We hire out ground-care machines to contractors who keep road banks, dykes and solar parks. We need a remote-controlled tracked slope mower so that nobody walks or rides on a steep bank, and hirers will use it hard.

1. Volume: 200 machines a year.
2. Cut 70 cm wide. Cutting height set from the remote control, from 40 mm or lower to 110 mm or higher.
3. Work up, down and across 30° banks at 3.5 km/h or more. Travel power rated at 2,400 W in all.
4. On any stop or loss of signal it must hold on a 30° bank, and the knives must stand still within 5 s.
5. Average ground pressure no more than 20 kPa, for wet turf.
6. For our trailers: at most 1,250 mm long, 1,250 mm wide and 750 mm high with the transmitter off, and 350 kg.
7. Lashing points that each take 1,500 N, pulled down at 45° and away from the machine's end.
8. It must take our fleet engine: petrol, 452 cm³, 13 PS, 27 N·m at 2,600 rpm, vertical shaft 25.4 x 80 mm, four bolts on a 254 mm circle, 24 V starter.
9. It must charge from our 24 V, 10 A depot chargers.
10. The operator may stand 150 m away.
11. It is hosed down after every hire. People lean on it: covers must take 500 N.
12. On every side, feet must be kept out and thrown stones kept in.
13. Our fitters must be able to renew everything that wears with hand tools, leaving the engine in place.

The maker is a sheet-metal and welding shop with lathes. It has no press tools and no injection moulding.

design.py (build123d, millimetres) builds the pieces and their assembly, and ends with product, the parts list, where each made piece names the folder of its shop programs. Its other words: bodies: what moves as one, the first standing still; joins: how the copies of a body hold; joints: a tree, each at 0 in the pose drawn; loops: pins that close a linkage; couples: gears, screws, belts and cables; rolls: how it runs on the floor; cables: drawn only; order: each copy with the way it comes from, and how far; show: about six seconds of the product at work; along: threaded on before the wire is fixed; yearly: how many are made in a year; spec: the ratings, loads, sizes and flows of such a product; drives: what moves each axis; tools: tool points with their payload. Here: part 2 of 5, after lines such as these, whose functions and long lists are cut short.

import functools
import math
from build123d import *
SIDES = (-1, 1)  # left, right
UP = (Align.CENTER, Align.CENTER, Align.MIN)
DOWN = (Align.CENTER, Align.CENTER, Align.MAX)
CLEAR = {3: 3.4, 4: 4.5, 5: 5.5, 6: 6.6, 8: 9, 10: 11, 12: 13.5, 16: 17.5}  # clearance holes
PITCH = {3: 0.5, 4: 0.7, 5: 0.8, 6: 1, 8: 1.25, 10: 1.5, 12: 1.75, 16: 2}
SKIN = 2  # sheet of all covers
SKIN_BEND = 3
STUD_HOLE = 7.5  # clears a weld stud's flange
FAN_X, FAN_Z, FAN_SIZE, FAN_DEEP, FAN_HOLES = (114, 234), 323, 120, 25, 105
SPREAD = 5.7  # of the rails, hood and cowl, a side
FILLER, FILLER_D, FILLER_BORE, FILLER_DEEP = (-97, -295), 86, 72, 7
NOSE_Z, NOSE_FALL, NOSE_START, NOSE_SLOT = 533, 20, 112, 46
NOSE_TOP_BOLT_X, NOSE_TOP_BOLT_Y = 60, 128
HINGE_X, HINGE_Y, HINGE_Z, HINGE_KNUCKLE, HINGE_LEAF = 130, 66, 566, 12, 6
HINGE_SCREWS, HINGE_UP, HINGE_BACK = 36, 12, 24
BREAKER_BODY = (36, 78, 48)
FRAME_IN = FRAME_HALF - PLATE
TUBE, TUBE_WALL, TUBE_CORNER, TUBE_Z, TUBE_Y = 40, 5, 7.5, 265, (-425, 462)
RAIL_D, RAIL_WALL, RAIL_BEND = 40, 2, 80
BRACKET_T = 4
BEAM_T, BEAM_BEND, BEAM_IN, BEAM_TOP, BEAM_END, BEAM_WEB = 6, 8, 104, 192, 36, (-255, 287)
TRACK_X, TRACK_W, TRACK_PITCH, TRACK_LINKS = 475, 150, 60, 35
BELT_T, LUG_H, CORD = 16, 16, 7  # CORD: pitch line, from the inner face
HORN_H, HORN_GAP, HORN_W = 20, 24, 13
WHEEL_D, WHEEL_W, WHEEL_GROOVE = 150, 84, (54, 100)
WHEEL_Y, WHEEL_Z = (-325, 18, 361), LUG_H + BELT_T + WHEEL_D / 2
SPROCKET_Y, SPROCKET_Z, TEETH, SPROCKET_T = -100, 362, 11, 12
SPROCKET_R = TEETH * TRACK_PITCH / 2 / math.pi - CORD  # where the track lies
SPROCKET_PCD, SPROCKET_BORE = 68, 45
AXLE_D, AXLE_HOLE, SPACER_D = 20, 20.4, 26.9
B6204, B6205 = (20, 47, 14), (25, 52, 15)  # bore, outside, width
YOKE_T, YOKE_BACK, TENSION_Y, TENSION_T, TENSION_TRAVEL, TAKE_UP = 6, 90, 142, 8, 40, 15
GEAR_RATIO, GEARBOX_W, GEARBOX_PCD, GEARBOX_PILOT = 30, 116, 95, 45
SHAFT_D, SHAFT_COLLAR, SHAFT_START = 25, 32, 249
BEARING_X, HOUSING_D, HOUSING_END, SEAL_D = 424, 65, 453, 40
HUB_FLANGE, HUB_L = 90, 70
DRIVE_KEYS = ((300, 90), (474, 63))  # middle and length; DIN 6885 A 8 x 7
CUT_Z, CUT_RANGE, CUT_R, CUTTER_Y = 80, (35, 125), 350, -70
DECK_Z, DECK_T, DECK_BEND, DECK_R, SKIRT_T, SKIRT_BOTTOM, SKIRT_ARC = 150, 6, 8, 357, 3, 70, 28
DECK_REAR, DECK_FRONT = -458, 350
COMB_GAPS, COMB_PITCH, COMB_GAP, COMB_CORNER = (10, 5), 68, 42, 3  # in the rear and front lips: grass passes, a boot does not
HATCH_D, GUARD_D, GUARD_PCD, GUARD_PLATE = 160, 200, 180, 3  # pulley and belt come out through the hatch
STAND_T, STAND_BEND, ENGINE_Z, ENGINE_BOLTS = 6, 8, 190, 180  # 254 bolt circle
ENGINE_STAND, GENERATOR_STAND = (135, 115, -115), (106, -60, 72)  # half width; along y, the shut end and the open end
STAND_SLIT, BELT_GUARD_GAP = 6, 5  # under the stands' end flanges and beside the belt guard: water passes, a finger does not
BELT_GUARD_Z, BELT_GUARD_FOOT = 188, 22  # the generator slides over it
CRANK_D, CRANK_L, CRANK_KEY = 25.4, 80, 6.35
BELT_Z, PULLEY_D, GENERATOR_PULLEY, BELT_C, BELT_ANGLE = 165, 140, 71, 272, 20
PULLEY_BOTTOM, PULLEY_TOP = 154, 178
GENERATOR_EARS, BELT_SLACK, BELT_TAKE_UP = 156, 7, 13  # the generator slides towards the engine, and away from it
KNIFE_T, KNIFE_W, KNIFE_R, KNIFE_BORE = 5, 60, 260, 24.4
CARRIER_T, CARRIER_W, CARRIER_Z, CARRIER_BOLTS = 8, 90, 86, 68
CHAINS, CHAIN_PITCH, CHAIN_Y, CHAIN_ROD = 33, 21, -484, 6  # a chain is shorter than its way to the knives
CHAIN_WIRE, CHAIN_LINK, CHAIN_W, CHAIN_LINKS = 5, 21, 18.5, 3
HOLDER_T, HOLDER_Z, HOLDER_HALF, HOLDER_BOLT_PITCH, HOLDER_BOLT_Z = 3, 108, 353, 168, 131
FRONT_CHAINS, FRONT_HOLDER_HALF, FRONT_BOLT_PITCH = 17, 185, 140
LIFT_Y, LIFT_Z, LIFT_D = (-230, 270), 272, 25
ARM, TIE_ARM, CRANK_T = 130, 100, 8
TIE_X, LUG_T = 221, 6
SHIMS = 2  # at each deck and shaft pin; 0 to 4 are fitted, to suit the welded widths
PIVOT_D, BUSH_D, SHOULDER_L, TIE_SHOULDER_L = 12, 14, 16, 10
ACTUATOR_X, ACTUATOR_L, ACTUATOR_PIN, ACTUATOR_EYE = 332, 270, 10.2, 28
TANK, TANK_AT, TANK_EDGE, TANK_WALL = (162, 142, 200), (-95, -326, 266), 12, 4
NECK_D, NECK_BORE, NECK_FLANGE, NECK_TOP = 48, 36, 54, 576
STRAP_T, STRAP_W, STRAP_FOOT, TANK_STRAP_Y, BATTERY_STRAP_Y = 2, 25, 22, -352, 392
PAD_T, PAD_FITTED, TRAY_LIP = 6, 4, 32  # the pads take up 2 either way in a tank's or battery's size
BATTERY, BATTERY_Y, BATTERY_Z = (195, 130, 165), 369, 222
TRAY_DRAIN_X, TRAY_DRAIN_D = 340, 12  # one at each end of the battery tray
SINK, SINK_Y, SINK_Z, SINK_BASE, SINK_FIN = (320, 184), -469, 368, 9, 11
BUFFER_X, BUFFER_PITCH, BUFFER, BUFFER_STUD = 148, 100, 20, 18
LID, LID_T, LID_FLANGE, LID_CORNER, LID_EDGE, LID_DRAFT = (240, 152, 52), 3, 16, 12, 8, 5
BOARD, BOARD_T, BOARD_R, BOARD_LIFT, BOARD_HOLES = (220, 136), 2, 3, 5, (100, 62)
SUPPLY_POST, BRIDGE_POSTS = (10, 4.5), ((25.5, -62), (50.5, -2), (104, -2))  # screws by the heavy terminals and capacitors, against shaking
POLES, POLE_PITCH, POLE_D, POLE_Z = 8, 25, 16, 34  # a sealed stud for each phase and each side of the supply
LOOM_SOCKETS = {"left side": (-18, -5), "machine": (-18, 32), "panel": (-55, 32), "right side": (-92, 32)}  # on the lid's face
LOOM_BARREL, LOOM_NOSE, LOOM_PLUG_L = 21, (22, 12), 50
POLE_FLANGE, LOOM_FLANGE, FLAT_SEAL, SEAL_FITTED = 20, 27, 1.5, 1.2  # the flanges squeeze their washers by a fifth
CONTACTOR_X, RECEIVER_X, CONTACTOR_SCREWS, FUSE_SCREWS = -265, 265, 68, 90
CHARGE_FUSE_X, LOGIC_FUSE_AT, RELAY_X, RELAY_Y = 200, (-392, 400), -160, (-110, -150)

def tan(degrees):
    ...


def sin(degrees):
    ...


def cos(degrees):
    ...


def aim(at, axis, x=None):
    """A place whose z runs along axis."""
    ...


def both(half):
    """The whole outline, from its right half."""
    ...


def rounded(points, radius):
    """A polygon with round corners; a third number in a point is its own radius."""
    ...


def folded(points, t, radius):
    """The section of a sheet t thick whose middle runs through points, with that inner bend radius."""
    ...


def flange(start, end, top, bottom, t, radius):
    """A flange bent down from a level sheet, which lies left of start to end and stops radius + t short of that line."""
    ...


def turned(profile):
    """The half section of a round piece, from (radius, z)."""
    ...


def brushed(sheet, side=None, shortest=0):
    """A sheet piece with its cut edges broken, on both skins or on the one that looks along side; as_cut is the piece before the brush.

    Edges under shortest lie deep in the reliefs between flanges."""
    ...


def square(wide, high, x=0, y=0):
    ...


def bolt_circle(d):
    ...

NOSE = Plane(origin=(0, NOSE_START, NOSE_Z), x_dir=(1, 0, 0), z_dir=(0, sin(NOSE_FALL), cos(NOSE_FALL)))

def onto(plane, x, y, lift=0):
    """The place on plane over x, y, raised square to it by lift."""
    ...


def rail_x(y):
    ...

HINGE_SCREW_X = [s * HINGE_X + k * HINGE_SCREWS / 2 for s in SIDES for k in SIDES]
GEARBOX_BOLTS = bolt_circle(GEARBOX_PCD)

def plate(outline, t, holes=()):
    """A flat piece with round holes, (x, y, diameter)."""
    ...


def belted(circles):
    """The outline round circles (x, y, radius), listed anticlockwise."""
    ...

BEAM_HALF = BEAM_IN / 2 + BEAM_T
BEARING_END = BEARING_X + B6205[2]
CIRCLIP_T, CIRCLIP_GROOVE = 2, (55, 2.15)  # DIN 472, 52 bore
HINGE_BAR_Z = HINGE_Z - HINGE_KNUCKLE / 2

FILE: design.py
def make_hinge_bar():
    """Joins the rails; the hood's hinges stand on it and the nose lies on its apron."""
    start, step, z = HINGE_Y - 42, HINGE_Y - 8, HINGE_BAR_Z - BRACKET_T / 2
    apron = lambda y: (y, NOSE_Z - (SKIN + BRACKET_T / 2) / cos(NOSE_FALL) - (y - NOSE_START) * tan(NOSE_FALL))
    reach = lambda y: rail_x(y) - RAIL_D / 2 / cos(SPREAD)
    with BuildPart() as bar:
        with BuildSketch(Plane.YZ):
            add(folded([(start, z), (step, z), apron(step + 16), apron(NOSE_TOP_BOLT_Y + 13)], BRACKET_T, BRACKET_T))
        extrude(amount=250, both=True)
        with BuildSketch():
            add(rounded(both([(reach(start), start), (reach(step - 4), step - 4), (reach(step - 4), NOSE_TOP_BOLT_Y + 30)]), 0))
        extrude(amount=700, mode=Mode.INTERSECT)
        with Locations(*((x, HINGE_Y - HINGE_BACK, HINGE_BAR_Z) for x in HINGE_SCREW_X)):
            Hole(CLEAR[5] / 2, BRACKET_T)
        with Locations(*(onto(NOSE, s * NOSE_TOP_BOLT_X, NOSE_TOP_BOLT_Y, -SKIN) for s in SIDES)):
            Hole(CLEAR[8] / 2, BRACKET_T)
    return bar.part


def tray(rear, front, floor, lips, left, right, holes):
    """A channel along x; rear and front are its outer faces."""
    t = BRACKET_T
    with BuildPart() as channel:
        with BuildSketch(Plane.YZ.offset(left)):
            add(folded([(rear + t / 2, lips[0]), (rear + t / 2, floor - t / 2), (front - t / 2, floor - t / 2), (front - t / 2, lips[1])], t, t))
        extrude(amount=right - left)
        with Locations(*((x, y, floor) for x, y in holes)):
            Hole(CLEAR[6] / 2, t)
    return channel.part


TANK_HALF, BATTERY_HALF = TANK[0] / 2 + PAD_FITTED, BATTERY[0] + PAD_FITTED  # inside the straps
STRAP_HOLE = STRAP_T + 13  # from what the strap holds
TANK_BOLTS = [(TANK_AT[0] + s * (TANK_HALF + STRAP_HOLE), TANK_STRAP_Y) for s in SIDES]
BATTERY_BOLTS = [(s * (BATTERY_HALF + STRAP_HOLE), BATTERY_STRAP_Y) for s in SIDES]


def make_tank_tray():
    rear, reach = TUBE_Y[0] + TUBE / 2, TANK_HALF + STRAP_T + STRAP_FOOT
    return tray(rear, 2 * TANK_AT[1] - rear, TANK_AT[2], (TANK_AT[2] + TRAY_LIP, TANK_AT[2] + TRAY_LIP), TANK_AT[0] - reach, TANK_AT[0] + reach, TANK_BOLTS)


def make_battery_tray():
    front = TUBE_Y[1] - TUBE / 2
    with BuildPart() as channel:
        add(tray(2 * BATTERY_Y - front, front, BATTERY_Z, (BATTERY_Z + TRAY_LIP, TUBE_Z + 10), -FRAME_IN, FRAME_IN, BATTERY_BOLTS))
        with Locations(*((s * TRAY_DRAIN_X, BATTERY_Y, BATTERY_Z) for s in SIDES)):
            Hole(TRAY_DRAIN_D / 2, BRACKET_T)
    return channel.part


def strap_path(half, high):
    x, t = half + STRAP_T / 2, STRAP_T
    return [(-half - t - STRAP_FOOT, t / 2), (-x, t / 2), (-x, high + t / 2), (x, high + t / 2), (x, t / 2), (half + t + STRAP_FOOT, t / 2)]


def strap(half, high, hole=CLEAR[6]):
    t = STRAP_T
    with BuildPart() as hat:
        with BuildSketch(Plane.XZ):
            add(folded(strap_path(half, high), t, t))
        extrude(amount=STRAP_W / 2, both=True)
        with Locations(*((s * (half + STRAP_HOLE), 0, t) for s in SIDES)):
            Hole(hole / 2, t)
    return hat.part


def make_tank_strap():
    return strap(TANK_HALF, TANK[2] + PAD_FITTED)


def make_battery_strap():
    return strap(BATTERY_HALF, BATTERY[2] + PAD_FITTED)


def make_breaker_strap():
    return strap(BREAKER_BODY[0] / 2 + 0.2, BREAKER_BODY[2], STUD_HOLE)


def make_actuator_bracket():
    """About the rear pin; x points to the side plate."""
    back, reach, half = -28, FRAME_IN - ACTUATOR_X, 40
    with BuildPart() as bracket:
        with BuildSketch():
            add(folded([(0, 14), (0, back), (reach, back)], LUG_T, 10))
        extrude(amount=half, both=True)
        with BuildSketch(Plane.YZ):
            add(rounded([(back - 10, -half), (back + 14, -half), (13, -11, 9), (13, 11, 9), (back + 14, half), (back - 10, half)], 0))
            Circle(ACTUATOR_PIN / 2, mode=Mode.SUBTRACT)
        extrude(amount=40, both=True, mode=Mode.INTERSECT)
    return bracket.part


# ---------------------------------------------------------------- running gear
WHEEL_BORE = 41
WHEEL_PRESS = 0.24  # the bearings' interference in the nylon; shoulders and spacers trap them


def make_wheel():
    r, w, seat = WHEEL_D / 2, WHEEL_W / 2, (B6204[1] - WHEEL_PRESS) / 2
    half = [(WHEEL_BORE / 2, w - B6204[2]), (seat, w - B6204[2]), (seat, w - 1), (seat + 1, w), (r - 2, w), (r, w - 2), (r, WHEEL_GROOVE[0] / 2), (WHEEL_GROOVE[1] / 2, WHEEL_GROOVE[0] / 2)]
    with BuildPart() as wheel:
        revolve(turned(half + [(x, -z) for x, z in reversed(half)]), Axis.Z)
    return wheel.part


AXLE_FIT, AXLE_TAP = 19.96, 24
YOKE_PLAY = 0.4  # between the cheeks, until the idler's bolts draw them in
AXLE_L = 2 * BEAM_HALF - 0.6  # short of the beam: the bolts clamp cheeks, spacers and inner rings
IDLER_AXLE_L = AXLE_L - YOKE_PLAY


def axle(length):
    with BuildPart() as rod:
        Cylinder(AXLE_FIT / 2, length)
        chamfer(rod.edges().filter_by(GeomType.CIRCLE), 1)
        with Locations(*(aim((0, 0, s * length / 2), (0, 0, s)) for s in SIDES)):
            add(tapped(10, AXLE_TAP), mode=Mode.SUBTRACT)
    return rod.part


def tapped(d, deep, run_out=3):
    """A blind tapped hole down from z = 0, with its drill's run-out, in pitches, and point."""
    core, floor = (d - PITCH[d]) / 2, -deep - run_out * PITCH[d]
    with BuildPart() as hole:
        revolve(turned([(0, 0), (d / 2, 0), (d / 2, -deep), (core, -deep), (core, floor), (0, floor - core * tan(20))]), Axis.Z)
    return hole.part


def make_wheel_axle():
    return axle(AXLE_L)


def make_idler_axle():
    return axle(IDLER_AXLE_L)


SPACER_BORE = 20.5
YOKE_IN = BEAM_IN - 2 * YOKE_T - YOKE_PLAY
SPACERS = {"inner": WHEEL_W - 2 * B6204[2], "wheel": (BEAM_IN - WHEEL_W) / 2, "idler": (YOKE_IN - WHEEL_W) / 2}


def ring(bore, outside, high):
    with BuildPart() as sleeve:
        with BuildSketch():
            Circle(outside / 2)
            Circle(bore / 2, mode=Mode.SUBTRACT)
        extrude(amount=high)
    return sleeve.part


def make_inner_spacer():
    return ring(SPACER_BORE, SPACER_D, SPACERS["inner"])


def make_wheel_spacer():
    return ring(SPACER_BORE, SPACER_D, SPACERS["wheel"])


def make_idler_spacer():
    return ring(SPACER_BORE, SPACER_D, SPACERS["idler"])


YOKE_W, YOKE_BEND, YOKE_END = 50, 7, 25
YOKE_PATH = [(s * (YOKE_IN + YOKE_T) / 2, y, 0) for s in SIDES for y in (YOKE_END, YOKE_T / 2 - YOKE_BACK)[::-s]]


def make_yoke():
    """Flat bar, about the idler's axle."""
    with BuildPart() as yoke:
        with BuildSketch():
            add(folded(YOKE_PATH, YOKE_T, YOKE_BEND))
        extrude(amount=YOKE_W / 2, both=True)
        with Locations(aim((BEAM_IN, 0, 0), (1, 0, 0))):
            Hole(AXLE_HOLE / 2)
        with Locations(aim((0, -YOKE_BACK, 0), (0, -1, 0))):
            Hole(CLEAR[16] / 2, YOKE_T)
    return yoke.part


SPROCKET_X = TRACK_X - SPROCKET_T / 2
HUB_END, HUB_T, HUB_NOSE = BEARING_END + HUB_L, 13, (31, 4)
SHAFT_END, COLLAR_X, SHAFT_TAP = HUB_END - 1, FRAME_IN - 2, 20
SHAFT_SLIP, SHAFT_SEAT = 24.98, 25.01  # in hub and gearbox; in the bearing
KEY, KEYWAY_DEEP, KEYWAY_TO = (8, 7), 4, 15.8  # DIN 6885


def make_sprocket_shaft():
    """z is the product's x, from the inner end."""
    at = lambda d, x: (d / 2, x - SHAFT_START)
    profile = [at(0, SHAFT_START), at(SHAFT_SLIP - 2, SHAFT_START), at(SHAFT_SLIP, SHAFT_START + 1), at(SHAFT_SLIP, COLLAR_X), at(SHAFT_COLLAR, COLLAR_X), at(SHAFT_COLLAR, BEARING_X),
               at(SHAFT_SEAT, BEARING_X), at(SHAFT_SEAT, BEARING_END - 1), at(SHAFT_SLIP, BEARING_END), at(SHAFT_SLIP, SHAFT_END - 1), at(SHAFT_SLIP - 2, SHAFT_END), at(0, SHAFT_END)]
    with BuildPart() as shaft:
        revolve(turned(profile), Axis.Z)
        with Locations((0, 0, SHAFT_END - SHAFT_START)):
            add(tapped(10, SHAFT_TAP), mode=Mode.SUBTRACT)
        with BuildSketch(Plane.YZ.offset(SHAFT_D / 2 - KEYWAY_DEEP)):
            for x, long in DRIVE_KEYS:
                with Locations((0, x - SHAFT_START)):
                    SlotOverall(long, KEY[0], rotation=90)
        extrude(amount=KEY[1], mode=Mode.SUBTRACT)
    return shaft.part


def hub(profile, key, key_to, pcd):
    with BuildPart() as body:
        revolve(turned(profile), Axis.Z)
        Box(key_to, key, 200, align=(Align.MIN, Align.CENTER, Align.CENTER), mode=Mode.SUBTRACT)
        with PolarLocations(pcd / 2, 4, 45):
            Hole(10 / 2)
    return body.part


def make_sprocket_hub():
    """z runs outward from the bearing."""
    face, end, bore = SPROCKET_X - BEARING_END, HUB_END - BEARING_END, SHAFT_D / 2
    profile = [(bore + 0.5, 0), (HUB_NOSE[0] / 2, 0), (HUB_NOSE[0] / 2, HUB_NOSE[1]), (SEAL_D / 2 - 0.5, HUB_NOSE[1]), (SEAL_D / 2, HUB_NOSE[1] + 1.5), (SEAL_D / 2, face - HUB_T), (HUB_FLANGE / 2, face - HUB_T),
               (HUB_FLANGE / 2, face), (SPROCKET_BORE / 2 - 0.1, face), (SPROCKET_BORE / 2 - 0.1, end - 1), (SPROCKET_BORE / 2 - 1.1, end), (bore + 0.5, end), (bore, end - 0.5), (bore, 0.5)]
    return hub(profile, KEY[0], KEYWAY_TO, SPROCKET_PCD)


BAR_D, TOOTH_H, POCKET = 20, 10, (22, 40, 11)  # the track's core bars, and the pockets between them


def make_sprocket():
    """A tooth lies on x."""
    root, flank = SPROCKET_R - BAR_D / 2, 35
    apex = root + 11 - 11 / sin(flank)
    gullet = rounded([(apex, 0, 11), (apex + 40, -40 * tan(flank), 0), (apex + 40, 40 * tan(flank), 0)], 0)
    with BuildPart() as sprocket:
        with BuildSketch():
            Circle(SPROCKET_R + TOOTH_H)
            with PolarLocations(0, TEETH, 180 / TEETH):
                add(gullet, mode=Mode.SUBTRACT)
            Circle(SPROCKET_BORE / 2 + 0.1, mode=Mode.SUBTRACT)
            with PolarLocations(SPROCKET_PCD / 2, 4, 45):
                Circle(CLEAR[10] / 2, mode=Mode.SUBTRACT)
            with PolarLocations(65, 8):
                Circle(10, mode=Mode.SUBTRACT)  # lets mud out
        extrude(amount=SPROCKET_T)
    return sprocket.part


# ---------------------------------------------------------------- deck and cutter, about the cutter's axis
CUTTER = Pos(0, CUTTER_Y, 0)
REAR_LIP, FRONT_LIP = DECK_REAR - CUTTER_Y, DECK_FRONT - CUTTER_Y
HOLDER_BOLTS = [k * HOLDER_BOLT_PITCH for k in range(-2, 3)]
FRONT_BOLTS = [k * FRONT_BOLT_PITCH for k in range(-1, 2)]
CUP, HUB_NECK = (114, 3, 41), 50
GUARD_BOLTS = [(GUARD_PCD / 2 * cos(a), GUARD_PCD / 2 * sin(a)) for a in (0, 90, 180, 270)]
BELT_GUARD_ROOF = [
    *(Vector(s * GENERATOR_STAND[0], GENERATOR_STAND[2] + BELT_GUARD_GAP - BELT_C).rotate(Axis.Z, BELT_ANGLE) for s in SIDES),
    *(Vector(-s * ENGINE_STAND[0], ENGINE_STAND[2] - BELT_GUARD_GAP) for s in SIDES),
]
BELT_GUARD_SIDES = [(BELT_GUARD_ROOF[k - 1], BELT_GUARD_ROOF[k]) for k in (0, 2)]  # each from one stand's leg to the other's
BELT_GUARD_WALL = SKIN_BEND + SKIN  # its outer face, from the roof's flat
BELT_GUARD_BOLTS = [(a + b) / 2 + (b - a).normalized().cross(Vector(0, 0, 1)) * (BELT_GUARD_WALL + BELT_GUARD_FOOT - 8) for a, b in BELT_GUARD_SIDES]


def skirt_line(r):
    """From the rear along the right side, round the cutter and on to the front."""
    knee, end = r * tan(SKIRT_ARC / 2), FRONT_LIP - DECK_T - DECK_BEND - 4
    return [(r, REAR_LIP + DECK_T + DECK_BEND + 1), (r, knee), (r - (end - knee) * tan(SKIRT_ARC), end)]


def make_deck_plate():
    t = DECK_T
    _, knee, end = skirt_line(DECK_R)
    with BuildPart() as deck:
        with BuildSketch(Plane.YZ):
            add(folded([(REAR_LIP + t / 2, SKIRT_BOTTOM), (REAR_LIP + t / 2, DECK_Z - t / 2), (FRONT_LIP - t / 2, DECK_Z - t / 2), (FRONT_LIP - t / 2, SKIRT_BOTTOM)], t, DECK_BEND))
        extrude(amount=DECK_R, both=True)
        with BuildSketch():
            add(rounded(both([(DECK_R, REAR_LIP - 5), (*knee, DECK_R), end, (end[0], FRONT_LIP + 5)]), 0))
            Circle(HATCH_D / 2, mode=Mode.SUBTRACT)
            with Locations(*square(ENGINE_BOLTS, ENGINE_BOLTS)):
                Circle(13, mode=Mode.SUBTRACT)  # a socket reaches the engine's bolts
        extrude(amount=DECK_Z, mode=Mode.INTERSECT)
        for lip, gaps, way in zip((REAR_LIP, FRONT_LIP), COMB_GAPS, SIDES):
            with BuildSketch(Plane.XZ.offset(-lip)):
                with Locations((0, SKIRT_BOTTOM)):
                    with GridLocations(COMB_PITCH, 0, gaps, 1):
                        RectangleRounded(COMB_GAP, 2 * (HOLDER_Z - SKIRT_BOTTOM), 10)
            extrude(amount=way * t, mode=Mode.SUBTRACT)
        fillet(deck.edges().filter_by(Axis.Y).group_by(Axis.Z)[0], COMB_CORNER)
        with Locations(*((RELAY_X, y - CUTTER_Y, DECK_Z) for y in RELAY_Y)):
            Hole(5 / 2, t)
        with Locations(*(aim((x, REAR_LIP, HOLDER_BOLT_Z), (0, -1, 0)) for x in HOLDER_BOLTS), *(aim((x, FRONT_LIP, HOLDER_BOLT_Z), (0, 1, 0)) for x in FRONT_BOLTS)):
            Hole(6 / 2, t)
        with Locations(*((x, y, DECK_Z) for x, y, *_ in GUARD_BOLTS + BELT_GUARD_BOLTS)):
            Hole(6 / 2, t)
    return brushed(deck.part)


SKIRT_H = DECK_Z - DECK_T - SKIRT_BOTTOM


def make_deck_skirt():
    with BuildPart() as skirt:
        with BuildSketch():
            add(folded(skirt_line(DECK_R - SKIRT_T / 2), SKIRT_T, DECK_R - SKIRT_T))
        extrude(amount=SKIRT_H / 2, both=True)
    return brushed(skirt.part)


def make_guard_plate():
    """Shuts the deck's hatch and carries the wrap guard."""
    return plate(Circle(GUARD_D / 2), GUARD_PLATE, [(0, 0, HUB_NECK + 6), *((*spot, CLEAR[6]) for spot in GUARD_BOLTS)])


def make_wrap_guard():
    return ring(CUP[0] - 2 * CUP[1], CUP[0], CUP[2])


def stand(half, shut, open_end, opening, holes, d):
    """A bridge over the belt, with a flange across its outer end; its top is z = 0."""
    x, top, foot = half - STAND_T / 2, -STAND_T / 2, DECK_Z - ENGINE_Z
    way, bend = math.copysign(1, shut), STAND_BEND + STAND_T
    end = shut + way * bend
    with BuildPart() as bridge:
        with BuildSketch(Plane.XZ.offset(-shut)):
            add(folded([(-x, foot), (-x, top), (x, top), (x, foot)], STAND_T, STAND_BEND))
        extrude(amount=shut - open_end)
        add(flange((way * (half - bend), end), (way * (bend - half), end), 0, foot + STAND_SLIT, STAND_T, STAND_BEND))
        with BuildSketch(Plane.XZ.offset(-end)):
            add(rounded(both([(half - STAND_T, foot + STAND_SLIT), (half - STAND_T, -bend - 1)]), 2))  # below its bend it reaches the legs
        extrude(amount=way * STAND_T)
        with BuildSketch():
            add(opening)
            with Locations(*holes):
                Circle(d / 2)
        extrude(amount=-STAND_T, mode=Mode.SUBTRACT)
    return bridge.part


def make_engine_stand():
    return stand(*ENGINE_STAND, Circle(PULLEY_D / 2 + 7), square(ENGINE_BOLTS, ENGINE_BOLTS), CLEAR[10])


def make_generator_stand():
    return stand(*GENERATOR_STAND, SlotOverall(94, 82, rotation=90), [(s * GENERATOR_EARS / 2, 0) for s in SIDES], CLEAR[8])


def make_belt_guard():
    """Covers the belt between the two stands; it comes off to fit and tension the belt."""
    t, wall = SKIN, BELT_GUARD_WALL
    top, foot = BELT_GUARD_Z - t / 2, DECK_Z + t / 2
    with BuildPart() as guard:
        with BuildSketch(Plane.XY.offset(BELT_GUARD_Z)):
            add(rounded([(p.X, p.Y) for p in BELT_GUARD_ROOF], 0))
        extrude(amount=-t)
        for a, b in BELT_GUARD_SIDES:
            with BuildSketch(Plane(origin=a, x_dir=(b - a).cross(Vector(0, 0, 1)), z_dir=a - b)):
                add(folded([(-1, top), (wall - t / 2, top), (wall - t / 2, foot), (wall + BELT_GUARD_FOOT, foot)], t, SKIN_BEND))
                split(bisect_by=Plane.YZ)
            extrude(amount=-(b - a).length)
        with Locations(*((x, y, DECK_Z + t) for x, y, _ in BELT_GUARD_BOLTS)):
            Hole(CLEAR[6] / 2, t)
    return brushed(guard.part)


def make_deck_lug():
    """About its pin."""
    foot = DECK_Z - LIFT_Z
    return plate(rounded(both([(50, foot, 0), (50, foot + 12, 10), (12, 16, 12)]), 0), LUG_T, [(0, 0, 10)])


HUB_Z = CARRIER_Z + CARRIER_T
CRANK_KEYWAY = 15.6


def make_cutter_hub():
    top, bore = PULLEY_BOTTOM - HUB_Z, CRANK_D / 2
    profile = [(bore + 0.5, 0), (HUB_FLANGE / 2, 0), (HUB_FLANGE / 2, HUB_T), (HUB_NECK / 2, HUB_T), (HUB_NECK / 2, top - 1), (HUB_NECK / 2 - 1, top), (bore + 0.5, top), (bore, top - 0.5), (bore, 0.5)]
    return hub(profile, CRANK_KEY, CRANK_KEYWAY, CARRIER_BOLTS)


CARRIER_HOLES = bolt_circle(CARRIER_BOLTS)


def make_knife_carrier():
    half = CARRIER_W / 2
    outline = rounded(both([(KNIFE_R + 28, -28, 24), (KNIFE_R + 28, 28, 24), (0, half, 100)]) + [(0, -half, 100)], 0)
    return brushed(plate(outline, CARRIER_T, [(0, 0, 11.5), *((*spot, CLEAR[10]) for spot in CARRIER_HOLES), *((s * KNIFE_R, 0, 12.2) for s in SIDES)]))


KNIFE_L, KNIFE_NECK, BEVEL = CUT_R - KNIFE_R, 42, 30


def knife_blank():
    """Its end is an arc about the pivot: however it swings, it stays within the cutting circle."""
    neck, edge = KNIFE_NECK / 2, KNIFE_W / 2
    half = [(-neck, -neck, 18), (18, -neck, 4), (28, -edge, 0), (KNIFE_L + 5, -edge, 0)]
    with BuildSketch() as outline:
        add(rounded(half + [(x, -y, r) for x, y, r in reversed(half)], 0))
        Circle(KNIFE_L, mode=Mode.INTERSECT)
    return plate(outline.sketch, KNIFE_T, [(0, 0, KNIFE_BORE)])


def make_knife():
    """About its pivot; both long edges cut."""
    with BuildPart() as knife:
        add(knife_blank())
        for s in SIDES:
            split(bisect_by=Plane(origin=(0, s * KNIFE_W / 2, 0), z_dir=(0, s * sin(BEVEL), cos(BEVEL))), keep=Keep.BOTTOM)
    return knife.part


KNIFE_BUSH = (12.2, 24, 38, CARRIER_Z - CUT_Z, 4)  # bore, sleeve, flange, sleeve's length, flange's thickness
KNIFE_BOLT = (12, 35, 26.88)  # ISO 10642: thread, length, head


def make_knife_bush():
    """The bolt's head is sunk in its flange, which runs above the skirt's edge."""
    bore, sleeve, collar, long, t = KNIFE_BUSH
    head = KNIFE_BOLT[2] / 2
    profile = [(head, -t), (collar / 2 - 2, -t), (collar / 2, 2 - t), (collar / 2, 0), (sleeve / 2, 0), (sleeve / 2, long - 0.5), (sleeve / 2 - 0.5, long), (bore / 2, long), (bore / 2, head - bore / 2 - t)]
    with BuildPart() as bush:
        revolve(turned(profile), Axis.Z)
    return bush.part


CHAIN_X, FRONT_CHAIN_X = ([(k - (n - 1) / 2) * CHAIN_PITCH for k in range(n)] for n in (CHAINS, FRONT_CHAINS))


def chain_holder(half, chain_x, bolts):
    """Drawn at the rear lip; turned about, it fits the front one."""
    t = HOLDER_T
    with BuildPart() as holder:
        with BuildSketch(Plane.YZ):
            add(folded([(DECK_REAR - t / 2, DECK_Z - 4), (DECK_REAR - t / 2, HOLDER_Z + t / 2), (CHAIN_Y - 18, HOLDER_Z + t / 2)], t, t))
        extrude(amount=half, both=True)
        with BuildSketch(Plane.XY.offset(HOLDER_Z)):
            with Locations(*((x, CHAIN_Y) for x in chain_x)):
                SlotOverall(CHAIN_W + 3, CHAIN_WIRE + 1, rotation=90)
        extrude(amount=t, mode=Mode.SUBTRACT)
        with Locations(*(aim((x, DECK_REAR - t, HOLDER_BOLT_Z), (0, -1, 0)) for x in bolts)):
            Hole(CLEAR[6] / 2, t)
    return brushed(holder.part)


def make_chain_holder():
    return chain_holder(HOLDER_HALF, CHAIN_X, HOLDER_BOLTS)


def make_front_chain_holder():
    return chain_holder(FRONT_HOLDER_HALF, FRONT_CHAIN_X, FRONT_BOLTS)


def chain_rod(half):
    with BuildPart() as rod:
        Cylinder(CHAIN_ROD / 2, 2 * half)
    return rod.part


def make_chain_rod():
    return chain_rod(HOLDER_HALF)


def make_front_chain_rod():
    return chain_rod(FRONT_HOLDER_HALF)


# ---------------------------------------------------------------- lift
LIFT_HALF, LIFT_TAP, LIFT_HUB = FRAME_IN - 1.5 - SHIMS, 20, 22
SWING = math.degrees(math.asin((CUT_RANGE[1] - CUT_Z) / ARM))


def make_cross_shaft():
    with BuildPart() as shaft:
        Cylinder(LIFT_D / 2, 2 * LIFT_HALF)
        with Locations(*(aim((0, 0, s * LIFT_HALF), (0, 0, s)) for s in SIDES)):
            add(tapped(10, LIFT_TAP), mode=Mode.SUBTRACT)
    return shaft.part


def make_bell_crank():
    """The arm, along -x, carries the deck; the tie bar pulls at the top."""
    end = 17
    outline = rounded([(LIFT_HUB, -LIFT_HUB, 20), (end, TIE_ARM + end, 15), (-end, TIE_ARM + end, 15), (-LIFT_HUB - 4, LIFT_HUB + 4, 30), (-ARM - end, end, 15), (-ARM - end, -end, 15)], 0)
    return plate(outline, CRANK_T, [(0, 0, LIFT_D + 0.3), (-ARM, 0, BUSH_D), (0, TIE_ARM, BUSH_D)])


def make_lift_lever():
    return plate(belted([(0, 0, LIFT_HUB - 1), (0, ARM, 12)]), LUG_T, [(0, 0, LIFT_D + 0.3), (0, ARM, ACTUATOR_PIN)])


def make_tie_bar():
    long = LIFT_Y[1] - LIFT_Y[0]
    return plate(SlotCenterToCenter(long, 32), LUG_T, [(s * long / 2, 0, 10) for s in SIDES])


# ---------------------------------------------------------------- tank and controller
NECK = (FILLER[0] - TANK_AT[0], FILLER[1] - TANK_AT[1])
NECK_H, NECK_THREAD, OUTLET, OUTLET_D = NECK_TOP - TANK_AT[2] - TANK[2], 14, (56, 48), 10


def tank_body(inset):
    with BuildPart() as body:
        with Locations((0, 0, inset)):
            Box(*(v - 2 * inset for v in TANK), align=UP)
        fillet(body.edges(), TANK_EDGE - inset)
    return body.part


def make_fuel_tank():
    with BuildPart() as tank:
        add(tank_body(0))
        add(tank_body(TANK_WALL), mode=Mode.SUBTRACT)
        with Locations((*NECK, TANK[2])):
            Hole(NECK_BORE / 2, 2 * TANK_WALL)
        with Locations((*OUTLET, TANK[2])):
            Hole(OUTLET_D / 2, 2 * TANK_WALL)
    return tank.part


CONTROLLER = aim((0, SINK_Y, SINK_Z), (0, 1, 0), (-1, 0, 0))  # on the sink's flat face; y is up
LID_SCREWS = [*square(LID[0] + 21, 90), *((x, s * (LID[1] + 21) / 2) for s in SIDES for x in (-100, 0, 100))]
BOARD_SCREWS = [*square(2 * BOARD_HOLES[0], 2 * BOARD_HOLES[1]), (0, BOARD_HOLES[1]), SUPPLY_POST, *((s * x, y) for x, y in BRIDGE_POSTS for s in SIDES)]
BUFFER_SPOTS = square(2 * BUFFER_X, BUFFER_PITCH)
FINS, FIN_PITCH, FIN_T, BOARD_TAP = 24, 10, 2.5, 5.8


def sink_section():
    """Across the extrusion: the flat face is y = 0, the fins lie below it."""
    points = [(SINK[0] / 2, -SINK_BASE), (SINK[0] / 2, 0), (-SINK[0] / 2, 0), (-SINK[0] / 2, -SINK_BASE)]
    for k in range(FINS):
        x = (k - (FINS - 1) / 2) * FIN_PITCH
        points += [(x - FIN_T / 2, -SINK_BASE), (x - FIN_T / 2, -SINK_BASE - SINK_FIN), (x + FIN_T / 2, -SINK_BASE - SINK_FIN), (x + FIN_T / 2, -SINK_BASE)]
    return points


def make_heat_sink():
    with BuildPart() as sink:
        with BuildSketch(Plane.XZ):
            add(rounded(sink_section(), 0))
        extrude(amount=SINK[1] / 2, both=True)
        for spots, d in ((BUFFER_SPOTS, CLEAR[6]), (LID_SCREWS, 4)):
            with Locations(*spots):
                Hole(d / 2, SINK_BASE)
        with Locations(*BOARD_SCREWS):  # blind, inside the gasket
            add(tapped(3, BOARD_TAP, 1.6), mode=Mode.SUBTRACT)
    return sink.part


def lid_outline(grow):
    """The lid's foot, grown."""
    return rounded(square(LID[0] + 2 * grow, LID[1] + 2 * grow), LID_CORNER + grow)

def lid_body(inset):
    """The lid's outside, or with its wall as inset, its inside; z = 0 is the flange's underside."""
    foot = LID_T - inset
    with BuildPart() as body:
        with BuildSketch(Plane.XY.offset(foot)):
            add(lid_outline(inset * (tan(LID_DRAFT) - 1 / cos(LID_DRAFT))))
        extrude(amount=LID[2] - LID_T, taper=LID_DRAFT)
        fillet(body.edges().group_by(Axis.Z)[-1], LID_EDGE - inset)
    return body.part


LID_WALL = Vector(0, cos(LID_DRAFT), sin(LID_DRAFT))
LID_POLES = [aim(((k - (POLES - 1) / 2) * POLE_PITCH, LID[1] / 2 - (POLE_Z - LID_T) * tan(LID_DRAFT), POLE_Z), LID_WALL, (1, 0, 0)) for k in range(POLES)]
LID_SOCKETS = [Pos(*spot, LID[2]) for spot in LOOM_SOCKETS.values()]
LID_HOLES = (LID_POLES, POLE_D + 0.5), (LID_SOCKETS, LOOM_BARREL + 0.5)


def make_controller_lid():
    with BuildPart() as lid:
        with BuildSketch():
            add(lid_outline(LID_FLANGE))
        extrude(amount=LID_T)
        add(lid_body(0))
        add(lid_body(LID_T), mode=Mode.SUBTRACT)
        with Locations(*((x, y, LID_T) for x, y in LID_SCREWS)):
            Hole(CLEAR[4] / 2, LID_T)
        for places, d in LID_HOLES:
            with Locations(*places):
                Hole(d / 2, LID_T + 1)
    return lid.part


# On the board: the bridges' phase terminals, the supply's terminals and the plugs
PHASE_X, PHASE_Y, SUPPLY_X, SUPPLY_Y, TERMINAL_H = (38, 63, 88), -26, (10.2, 23.6), -7, 9  # plus at +x; two terminals a pole
PLUG_Y, HEADER_H, PLUG_H = 56, 7, 17
PLUG_X = {"left motor": 88, "left actuator": 68, "contactor": 50, "panel": 22, "engine": -22, "radio": -37, "lights": -50, "right actuator": -68, "right motor": -88}


def make_control_board():
    """Three in one: two motor bridges and the machine's controller."""
    return plate(rounded(square(*BOARD), BOARD_R), BOARD_T, [(x, y, 3.2) for x, y in BOARD_SCREWS])


# ---------------------------------------------------------------- bought: tracks and drives
TRACK_WHEELS = [(WHEEL_Y[0], WHEEL_Z, WHEEL_D / 2), (WHEEL_Y[2], WHEEL_Z, WHEEL_D / 2), (SPROCKET_Y, SPROCKET_Z, SPROCKET_R)]


def track_links():
    """Places on the track's inner face at every half pitch: x across, y along, z outward. The first is a pocket on the sprocket."""
    line = belted([(y, z, r + CORD) for y, z, r in TRACK_WHEELS]).outer_wire()
    start = line.param_at_point((SPROCKET_Y, SPROCKET_Z + SPROCKET_R + CORD, 0))
    middle, places = line.center(CenterOf.BOUNDING_BOX), []
    for k in range(2 * TRACK_LINKS):
        u = (start + k / (2 * TRACK_LINKS)) % 1
        p, t = line.position_at(u), line.tangent_at(u)
        out = Vector(t.Y, -t.X) * math.copysign(1, Vector(t.Y, -t.X).dot(p - middle + Vector(0, 60)))
        p -= out * CORD
        places.append(aim((0, p.X, p.Y), (0, out.X, out.Y), (1, 0, 0)))
    return places


def make_rubber_track():
    """Two staggered rows of lugs outside; core bars, guide horns and pockets inside."""
    links, half = track_links(), TRACK_W / 2
    with BuildPart() as lug:
        with BuildSketch(Plane.XY.offset(BELT_T - 5)):
            add(rounded([(9, -16), (half + 6, -21), (half + 6, 21), (9, 16)], 0))
        extrude(amount=LUG_H + 4.8, taper=27)
        split(bisect_by=Plane.YZ.offset(half - 0.5), keep=Keep.BOTTOM)
    with BuildPart() as core:
        Cylinder(BAR_D / 2, HORN_GAP + 2, rotation=(0, 90, 0))
        for s in SIDES:
            with BuildSketch(Plane.YZ.offset(s * HORN_GAP / 2)):
                add(rounded(both([(14, 3), (6, -HORN_H)]), 0))
            extrude(amount=s * HORN_W)
    with BuildPart() as track:
        with BuildSketch(Plane.YZ):
            add(belted([(y, z, r + BELT_T) for y, z, r in TRACK_WHEELS]))
            add(belted(TRACK_WHEELS), mode=Mode.SUBTRACT)
        extrude(amount=half, both=True)
        with Locations(*links[::2]):
            Box(*POCKET[:2], 2 * POCKET[2], mode=Mode.SUBTRACT)
        with Locations(*links[1::2]):
            add(core.part)
        with Locations(*(at * Rot(0, 0, 180 * (k % 2)) for k, at in enumerate(links))):
            add(lug.part)
    return track.part


# The gearmotor: z is the output axis, from the mounting face outward; the motor lies along x.
MOTOR_AXIS = aim((0, 0, -GEARBOX_W / 2), (1, 0, 0), (0, 0, -1))
MOTOR_D, MOTOR_FROM, MOTOR_TO, BRAKE_D, BRAKE_L = 110, 70, 225, 103, 43


def make_gearbox_housing():
    with BuildPart() as housing:
        with BuildSketch():
            add(rounded([(-62, -68), (MOTOR_FROM - 8, -68), (MOTOR_FROM - 8, 68), (-62, 68)], 22))
        extrude(amount=-GEARBOX_W)
        chamfer(housing.edges().group_by(Axis.Z)[0], 6)
        Cylinder((GEARBOX_PILOT - 0.03) / 2, 6, align=UP)
        with Locations(MOTOR_AXIS * Pos(0, 0, MOTOR_FROM)):
            Box(MOTOR_D, MOTOR_D, 10, align=DOWN)
            Cylinder(15, 40, align=DOWN, mode=Mode.SUBTRACT)
        with Locations((0, 0, -GEARBOX_W / 2)):
            Cylinder(50, GEARBOX_W - 40, mode=Mode.SUBTRACT)
        Hole(20.05)
        with Locations(*GEARBOX_BOLTS):
            Hole(8 / 2, 18)
    return housing.part


def make_gearbox_sleeve():
    """The hollow output shaft with its crown wheel; it stops short of the shaft's collar, so that only the 6205 places the shaft endwise."""
    low, top, gear = -GEARBOX_W, COLLAR_X - FRAME_IN - 1, -GEARBOX_W / 2 - 14
    with BuildPart() as sleeve:
        revolve(turned([(SHAFT_D / 2, low), (20, low), (20, low + 20.2), (48, low + 20.2), (48, gear), (26, gear), (26, -20.2), (20, -20.2), (20, top), (SHAFT_D / 2, top)]), Axis.Z)
        Box(KEYWAY_TO, KEY[0], 3 * GEARBOX_W, align=(Align.MIN, Align.CENTER, Align.CENTER), mode=Mode.SUBTRACT)
    return sleeve.part


def make_motor_housing():
    r, a, b = MOTOR_D / 2 - 5, MOTOR_FROM, MOTOR_TO
    with BuildPart() as housing:
        revolve(turned([(7.05, a), (r + 5, a), (r + 5, a + 12), (r, a + 12), (r, b - 12), (r + 5, b - 12), (r + 5, b), (7.05, b), (7.05, b - 14), (r - 4, b - 14), (r - 4, a + 14), (7.05, a + 14)]), Axis.Z)
        with Locations((0, 0, (a + b) / 2)):
            with PolarLocations(r + 2, 20):
                Box(6, 3, b - a - 24)
    return housing.part


def make_motor_stator():
    """Laminations, windings and Hall sensors."""
    r, a, b = MOTOR_D / 2 - 9, MOTOR_FROM + 18, MOTOR_TO - 18
    with BuildPart() as stator:
        revolve(turned([(30, a, 3), (r - 4, a, 3), (r - 4, a + 14), (r, a + 14), (r, b - 14), (r - 4, b - 14), (r - 4, b, 3), (30, b, 3), (30, b - 14), (26, b - 14), (26, a + 14), (30, a + 14)]), Axis.Z)
    return stator.part


def make_motor_rotor():
    """Pinion, shaft, magnets and the brake's disc."""
    a, b = MOTOR_FROM, MOTOR_TO
    profile = [(0, 28), (13, 28), (13, 47), (7, 47), (7, a + 14.2), (12, a + 14.2), (12, a + 32), (25, a + 32), (25, b - 32), (12, b - 32), (12, b - 14.2), (7, b - 14.2), (7, b + 2), (38, b + 2), (38, b + 9), (0, b + 9)]
    with BuildPart() as rotor:
        revolve(turned(profile), Axis.Z)
    return rotor.part


def make_motor_brake():
    b = MOTOR_TO
    with BuildPart() as brake:
        revolve(turned([(40, b), (BRAKE_D / 2, b), (BRAKE_D / 2, b + BRAKE_L, 3), (0, b + BRAKE_L), (0, b + 9.3), (40, b + 9.3)]), Axis.Z)
    return brake.part


def bearing_ring(size, outer):
    bore, outside, wide = size
    split_at = bore + 0.32 * (outside - bore)
    return ring(split_at + 0.6, outside, wide) if outer else ring(bore, split_at, wide)


def make_circlip():
    with BuildPart() as clip:
        add(ring(B6205[1] - 6, CIRCLIP_GROOVE[0], CIRCLIP_T))
        Box(8, CIRCLIP_GROOVE[0], 3 * CIRCLIP_T, align=(Align.CENTER, Align.MAX, Align.CENTER), mode=Mode.SUBTRACT)
    return clip.part


def make_shaft_seal():
    lip, out = SEAL_D / 2, B6205[1] / 2 + 0.1  # its rubber coat is oversize
    with BuildPart() as seal:
        revolve(turned([(out, 0), (out, 7), (lip + 1, 7), (lip, 3), (lip, 2), (lip + 2, 2), (lip + 2.5, 5.5), (out - 1.5, 5.5), (out - 1.5, 0)]), Axis.Z)
    return seal.part


def key(wide, high, long):
    with BuildPart() as bar:
        with BuildSketch():
            SlotOverall(long, wide)
        extrude(amount=high)
    return bar.part


# The actuator: the rear pin runs along y, the rod points to +z, the motor lies at -x.
ACTUATOR_SLOT, ROD_D = 10.2, 25  # its forks float 2 either way on the welded bracket and lever


def make_actuator_housing():
    low, top = 20, 195
    with BuildPart() as housing:
        with BuildSketch(Plane.XY.offset(low)):
            with Locations((-23, 0)):
                SlotCenterToCenter(46, 52)
        extrude(amount=42)
        fillet(housing.edges().group_by(Axis.Z)[0] + housing.edges().group_by(Axis.Z)[-1], 2.5)
        Box(ACTUATOR_EYE, ACTUATOR_EYE, low + 1, align=UP)
        Cylinder(ACTUATOR_EYE / 2, ACTUATOR_EYE, rotation=(90, 0, 0))
        Box(2 * ACTUATOR_EYE, ACTUATOR_SLOT, 2 * (low - 2), mode=Mode.SUBTRACT)
        Cylinder(ACTUATOR_PIN / 2, 2 * ACTUATOR_EYE, rotation=(90, 0, 0), mode=Mode.SUBTRACT)
        with Locations((0, 0, top)):
            Cylinder(19, top - low - 5, align=DOWN)
            Cylinder(20.5, 14, align=DOWN)  # end cap with the wiper
            Cylinder(ROD_D / 2 + 0.15, top - low - 8, align=DOWN, mode=Mode.SUBTRACT)
    return housing.part


def make_actuator_motor():
    with BuildPart() as motor:
        with Locations((-46, 0, 62)):
            Cylinder(22, 90, align=UP)
        fillet(motor.edges().group_by(Axis.Z)[-1], 3)
    return motor.part


def make_actuator_rod():
    """About its own pin."""
    with BuildPart() as rod:
        with Locations((0, 0, 13)):
            Cylinder(ROD_D / 2, 205, align=DOWN)
        chamfer(rod.edges().group_by(Axis.Z)[-1], 2)
        Box(2 * ROD_D, ACTUATOR_SLOT, 44, mode=Mode.SUBTRACT)
        Cylinder(ACTUATOR_PIN / 2, 2 * ROD_D, rotation=(90, 0, 0), mode=Mode.SUBTRACT)
    return rod.part


# The engine: z = 0 is its mounting face, the cylinder points to +y.
BARREL_Z, SHROUD_Z, SHROUD_R = 105, 178, 144


def make_engine_block():
    with BuildPart() as block:
        revolve(turned([(0, PULLEY_TOP - ENGINE_Z + 2), (28, PULLEY_TOP - ENGINE_Z + 2), (28, 0), (112, 0), (118, 60), (122, 60), (122, 72), (118, 72), (112, SHROUD_Z, 2), (0, SHROUD_Z)]), Axis.Z)
        with BuildSketch():
            with PolarLocations(0, 2, 45, 180):
                SlotCenterToCenter(ENGINE_BOLTS * math.sqrt(2), 30)
        extrude(amount=34)
        with Locations(aim((0, 90, BARREL_Z), (0, 1, 0), (1, 0, 0))):
            Cylinder(54, 150, align=UP)
            with Locations(*((0, 0, 36 + 12 * k) for k in range(9))):
                Box(146, 136, 4)  # fins
            with Locations((0, 0, 140)):
                Box(136, 126, 46, align=UP)  # head
            with Locations((0, 0, 186)):
                Box(100, 104, 28, align=UP)  # rocker cover
        with Locations((0, 0, BARREL_Z - 8)):
            Cylinder(98, 130, mode=Mode.SUBTRACT)
        Hole(17.55)
        with Locations(*square(ENGINE_BOLTS, ENGINE_BOLTS)):
            Hole(10 / 2, 26)
    return block.part


def make_engine_shroud():
    with BuildPart() as shroud:
        with BuildSketch(Plane.XY.offset(SHROUD_Z)):
            add(belted([(0, 0, SHROUD_R), (0, 195, 84)]))
        extrude(amount=100)
        split(bisect_by=Plane(origin=(0, 100, SHROUD_Z + 100), z_dir=(0, sin(22), cos(22))), keep=Keep.BOTTOM)
        fillet([e for e in shroud.edges() if e.bounding_box().min.Z > SHROUD_Z + 10], 18)
        with Locations((0, 0, SHROUD_Z + 100)):
            Cone(104, 84, 24, align=UP)  # intake screen
        with Locations((0, 0, SHROUD_Z)):
            Cylinder(104, 92, align=UP, mode=Mode.SUBTRACT)
            Cylinder(80, 120, align=UP, mode=Mode.SUBTRACT)
        with Locations((0, 0, SHROUD_Z + 122)):
            with PolarLocations(52, 18):
                Box(50, 5, 10, mode=Mode.SUBTRACT)
    return shroud.part


def make_engine_air_cleaner():
    """With the carburettor, its throttle servo and the fuel pump."""
    with BuildPart() as cleaner:
        with Locations((-150, 200, 118)):
            Box(84, 160, 116)
        fillet(cleaner.edges(), 16)
        with Locations((-68, 252, 110)):
            Box(44, 40, 40, align=(Align.MAX, Align.CENTER, Align.CENTER))
    return cleaner.part


EXHAUST_Y, EXHAUST_Z, EXHAUST_END = 135, 60, 340


def make_engine_silencer():
    with BuildPart() as silencer:
        with Locations((142, 195, 95)):
            Box(100, 170, 130)
        fillet(silencer.edges(), 22)
        with Locations(aim((68, 252, BARREL_Z), (1, 0, 0))):
            Cylinder(17, 34, align=UP)
        with Locations(aim((180, EXHAUST_Y, EXHAUST_Z), (1, 0, 0))):
            Cylinder(13, EXHAUST_END - 180, align=UP)
            Cylinder(11.5, EXHAUST_END - 180, align=UP, mode=Mode.SUBTRACT)
    return silencer.part


STARTER = (-152, 20)


def make_engine_starter():
    with BuildPart() as starter:
        with Locations((*STARTER, SHROUD_Z)):
            Cylinder(30, 130, align=DOWN)
            Box(64, 40, 20, align=DOWN)
            with Locations((0, 48, -25)):
                Cylinder(20, 70, align=DOWN)  # solenoid
    return starter.part


CRANK_BOLT = (11.1, 1.27, 36)  # 7/16-20 UNF, and its depth
CRANK_KEY_Z, CRANK_KEY_L, CRANK_KEYWAY_DEEP = -46, 56, 3.6


def make_crankshaft():
    """With its webs and flywheel."""
    r, step = CRANK_D / 2 - 0.01, PULLEY_TOP - ENGINE_Z
    profile = [(CRANK_BOLT[0] / 2, -CRANK_L), (r - 1, -CRANK_L), (r, 1 - CRANK_L), (r, step), (17.5, step), (17.5, 32.2), (26, 32.2), (26, 55), (70, 55), (70, 80), (24, 80), (24, 120), (70, 120), (70, 145), (26, 145),
               (26, 161.8), (17.5, 161.8), (17.5, SHROUD_Z + 10), (100, SHROUD_Z + 10), (100, SHROUD_Z + 50), (0, SHROUD_Z + 50), (0, CRANK_BOLT[2] - CRANK_L), (CRANK_BOLT[0] / 2, CRANK_BOLT[2] - CRANK_L)]
    with BuildPart() as crank:
        revolve(turned(profile), Axis.Z)
        with BuildSketch(Plane.YZ.offset(CRANK_D / 2 - CRANK_KEYWAY_DEEP)):
            with Locations((0, CRANK_KEY_Z)):
                SlotOverall(CRANK_KEY_L, CRANK_KEY, rotation=90)
        extrude(amount=CRANK_KEY, mode=Mode.SUBTRACT)
    return crank.part


V_TOP, V_HIGH, V_PITCH, V_FLANK = 13, 8, 3.3, 20  # section A


def vee(d):
    """A pulley's rim of pitch diameter d, upward from its lower face."""
    out, deep = d / 2 + V_PITCH, 12
    low = V_TOP / 2 - deep * tan(V_FLANK)
    return [(out, -10), (out, -V_TOP / 2), (out - deep, -low), (out - deep, low), (out, V_TOP / 2), (out, 10)]


def make_engine_pulley():
    low, top = PULLEY_BOTTOM - BELT_Z, PULLEY_TOP - BELT_Z
    with BuildPart() as pulley:
        revolve(turned([(CRANK_D / 2, low), (25, low), (25, -4), (54, -4), (54, -10), *vee(PULLEY_D), (54, 10), (54, 4), (25, 4), (25, top), (CRANK_D / 2, top)]), Axis.Z)
        Box(CRANK_KEYWAY, CRANK_KEY, 60, align=(Align.MIN, Align.CENTER, Align.CENTER), mode=Mode.SUBTRACT)
    return pulley.part


def make_v_belt():
    """The engine's pulley is at the origin, the generator's at -y."""
    low = V_TOP / 2 - V_HIGH * tan(V_FLANK)
    line = belted([(0, 0, PULLEY_D / 2), (0, -BELT_C, GENERATOR_PULLEY / 2)]).outer_wire()
    with BuildPart() as belt:
        with BuildSketch(Plane.YZ):
            with Locations((PULLEY_D / 2, 0)):
                add(rounded([(V_PITCH, -V_TOP / 2), (V_PITCH, V_TOP / 2), (V_PITCH - V_HIGH, low), (V_PITCH - V_HIGH, -low)], 0))
        sweep(path=line)
    return belt.part


GENERATOR_H, EAR_T = 130, 10


def make_generator_housing():
    """z = 0 is its foot; the slots in its ears tighten the belt."""
    with BuildPart() as housing:
        revolve(turned([(8.55, 0), (60, 0), (60, GENERATOR_H, 10), (0, GENERATOR_H), (0, GENERATOR_H - 22), (42, GENERATOR_H - 22), (42, 14), (8.55, 14)]), Axis.Z)
        with Locations((0, 0, GENERATOR_H / 2)):
            with PolarLocations(61, 20, 9):
                Box(6, 3, GENERATOR_H - 34)
        with BuildSketch():
            with Locations((0, (BELT_TAKE_UP - BELT_SLACK) / 2)):
                RectangleRounded(GENERATOR_EARS + 24, BELT_SLACK + BELT_TAKE_UP + 26, 10)
                with GridLocations(GENERATOR_EARS, 0, 2, 1):
                    SlotCenterToCenter(BELT_SLACK + BELT_TAKE_UP, CLEAR[8], rotation=90, mode=Mode.SUBTRACT)
            Circle(50, mode=Mode.SUBTRACT)
        extrude(amount=EAR_T)
        with Locations(*((s * 22, 0, GENERATOR_H) for s in SIDES)):
            Cylinder(6, 10, align=UP)  # terminals
    return housing.part


def make_generator_rotor():
    """With its pulley."""
    z = BELT_Z - ENGINE_Z
    profile = [(0, z - 10), *((r, z + h) for r, h in vee(GENERATOR_PULLEY)), (14, z + 10), (14, -0.2), (8.5, -0.2), (8.5, 14.2), (14, 14.2), (14, 24), (41, 24), (41, GENERATOR_H - 30), (0, GENERATOR_H - 30)]
    with BuildPart() as rotor:
        revolve(turned(profile), Axis.Z)
    return rotor.part


def make_chain():
    """DIN 5685 A; it hangs from the origin, its first link across x."""
    with BuildPart() as link:
        with BuildSketch(Plane.YZ, mode=Mode.PRIVATE) as loop:
            SlotOverall(CHAIN_LINK + CHAIN_WIRE, CHAIN_W - CHAIN_WIRE, rotation=90)
        with BuildSketch():
            with Locations((0, (CHAIN_W - CHAIN_WIRE) / 2)):
                Circle(CHAIN_WIRE / 2)
        sweep(path=loop.sketch.face().outer_wire())
    return Part([Location((0, 0, -CHAIN_LINK / 2 - k * (CHAIN_LINK - 0.02)), (0, 0, 90 * (k % 2))) * link.part.solid() for k in range(CHAIN_LINKS)])


# ---------------------------------------------------------------- bought: electrics
FOOT_T, FLANGE_T = 4, 2  # of the contactor and fuse; of the panel's fittings
POSTS = [(s * 72, -45) for s in SIDES]  # on each battery


def make_battery():
    with BuildPart() as battery:
        Box(*BATTERY, align=UP)
        fillet(battery.edges().filter_by(Axis.Z), 5)
        chamfer(battery.edges().group_by(Axis.Z)[-1] + battery.edges().group_by(Axis.Z)[0], 3)
        with Locations(*((x, y, BATTERY[2]) for x, y in POSTS)):
            Cylinder(9, 5, align=UP)
            Cylinder(4, 14, align=UP)
    return battery.part


def two_screw_foot():
    with BuildPart() as foot:
        with BuildSketch():
            SlotCenterToCenter(CONTACTOR_SCREWS, 18)
        extrude(amount=FOOT_T)
        with GridLocations(CONTACTOR_SCREWS, 0, 2, 1):
            Hole(CLEAR[5] / 2)
    return foot.part


def make_contactor():
    with BuildPart() as contactor:
        add(two_screw_foot())
        Cylinder(26, 58, align=UP)
        with Locations(*((0, s * 13, 58) for s in SIDES)):
            Cylinder(4, 16, align=UP)
    return contactor.part


def make_main_fuse():
    with BuildPart() as fuse:
        add(plate(rounded(square(FUSE_SCREWS + 16, 28), 4), FOOT_T, [(s * FUSE_SCREWS / 2, 0, CLEAR[5]) for s in SIDES]))
        Box(FUSE_SCREWS - 16, 28, 22, align=UP)
        with Locations(*((s * 25, 0, 22) for s in SIDES)):
            Cylinder(4, 12, align=UP)
    return fuse.part


BLADE_HOLDER, RELAY, FOOT_REACH = (18, 26, 34), (30, 30, 50), 10


def footed(long, wide, high):
    """A sealed case, about the screw in its foot."""
    with BuildPart() as case:
        add(plate(rounded([(7, -8), (7, 8), (-FOOT_REACH - long, 8), (-FOOT_REACH - long, -8)], 3), FOOT_T, [(0, 0, CLEAR[5])]))
        with BuildSketch():
            with Locations((-FOOT_REACH - long / 2, 0)):
                RectangleRounded(long, wide, 3)
        extrude(amount=high)
    return case.part


RECEIVER, RECEIVER_PORTS = (50, 40, 44), ((-14, 6.4), (12, 12))  # the ports: place and diameter of the SMA socket and of the gland


def make_receiver():
    with BuildPart() as receiver:
        Box(*RECEIVER, align=UP)
        fillet(receiver.edges().filter_by(Axis.Z), 4)
        add(two_screw_foot())
        for x, d in RECEIVER_PORTS:
            with Locations((x, 0, RECEIVER[2])):
                Cylinder(d / 2, 10, align=UP)
    return receiver.part


POLE_OUT, POLE_IN = 26, 22


def make_power_stud():
    """An M8 stud through its insulating bush; z = 0 lies on its seal."""
    r = POLE_D / 2
    with BuildPart() as stud:
        revolve(turned([(0, -POLE_IN), (4, -POLE_IN), (4, -11), (r, -11), (r, 0), (POLE_FLANGE / 2, 0), (POLE_FLANGE / 2, 3), (7, 3), (7, 12), (4, 12), (4, POLE_OUT), (0, POLE_OUT)]), Axis.Z)
    return stud.part


LOOM_DEEP = 14


def make_loom_socket():
    with BuildPart() as socket:
        add(panel_body(LOOM_FLANGE, 3, 0.5, LOOM_BARREL, LOOM_DEEP))
        Cylinder(LOOM_NOSE[0] / 2, LOOM_NOSE[1], align=UP)
    return socket.part


def make_loom_plug():
    """Screwed home on its socket; the leads are moulded into its tail."""
    r, nose = LOOM_NOSE[0] / 2, LOOM_NOSE[1]
    with BuildPart() as plug:
        revolve(turned([(0, nose), (r, nose), (r, 4), (14, 4), (14, 20, 1), (11, 20), (11, 38), (8, LOOM_PLUG_L), (0, LOOM_PLUG_L)]), Axis.Z)
    return plug.part


def make_fan():
    with BuildPart() as fan:
        add(plate(rounded(square(FAN_SIZE - 0.4, FAN_SIZE - 0.4), 6), FAN_DEEP, [(0, 0, FAN_SIZE - 4), *((*spot, CLEAR[4]) for spot in square(FAN_HOLES, FAN_HOLES))]))
        with Locations((0, 0, FAN_DEEP)):
            Cylinder(22, FAN_DEEP - 2, align=DOWN)
            with PolarLocations(0, 2, 45, 180):
                Box(FAN_SIZE - 2, 4, 2, align=DOWN)
        with Locations((0, 0, FAN_DEEP / 2 - 1)):
            with PolarLocations(38, 7):
                Box(36, 26, 1.5, rotation=(35, 0, 0))
    return fan.part


GUARD_WIRE = 1.6
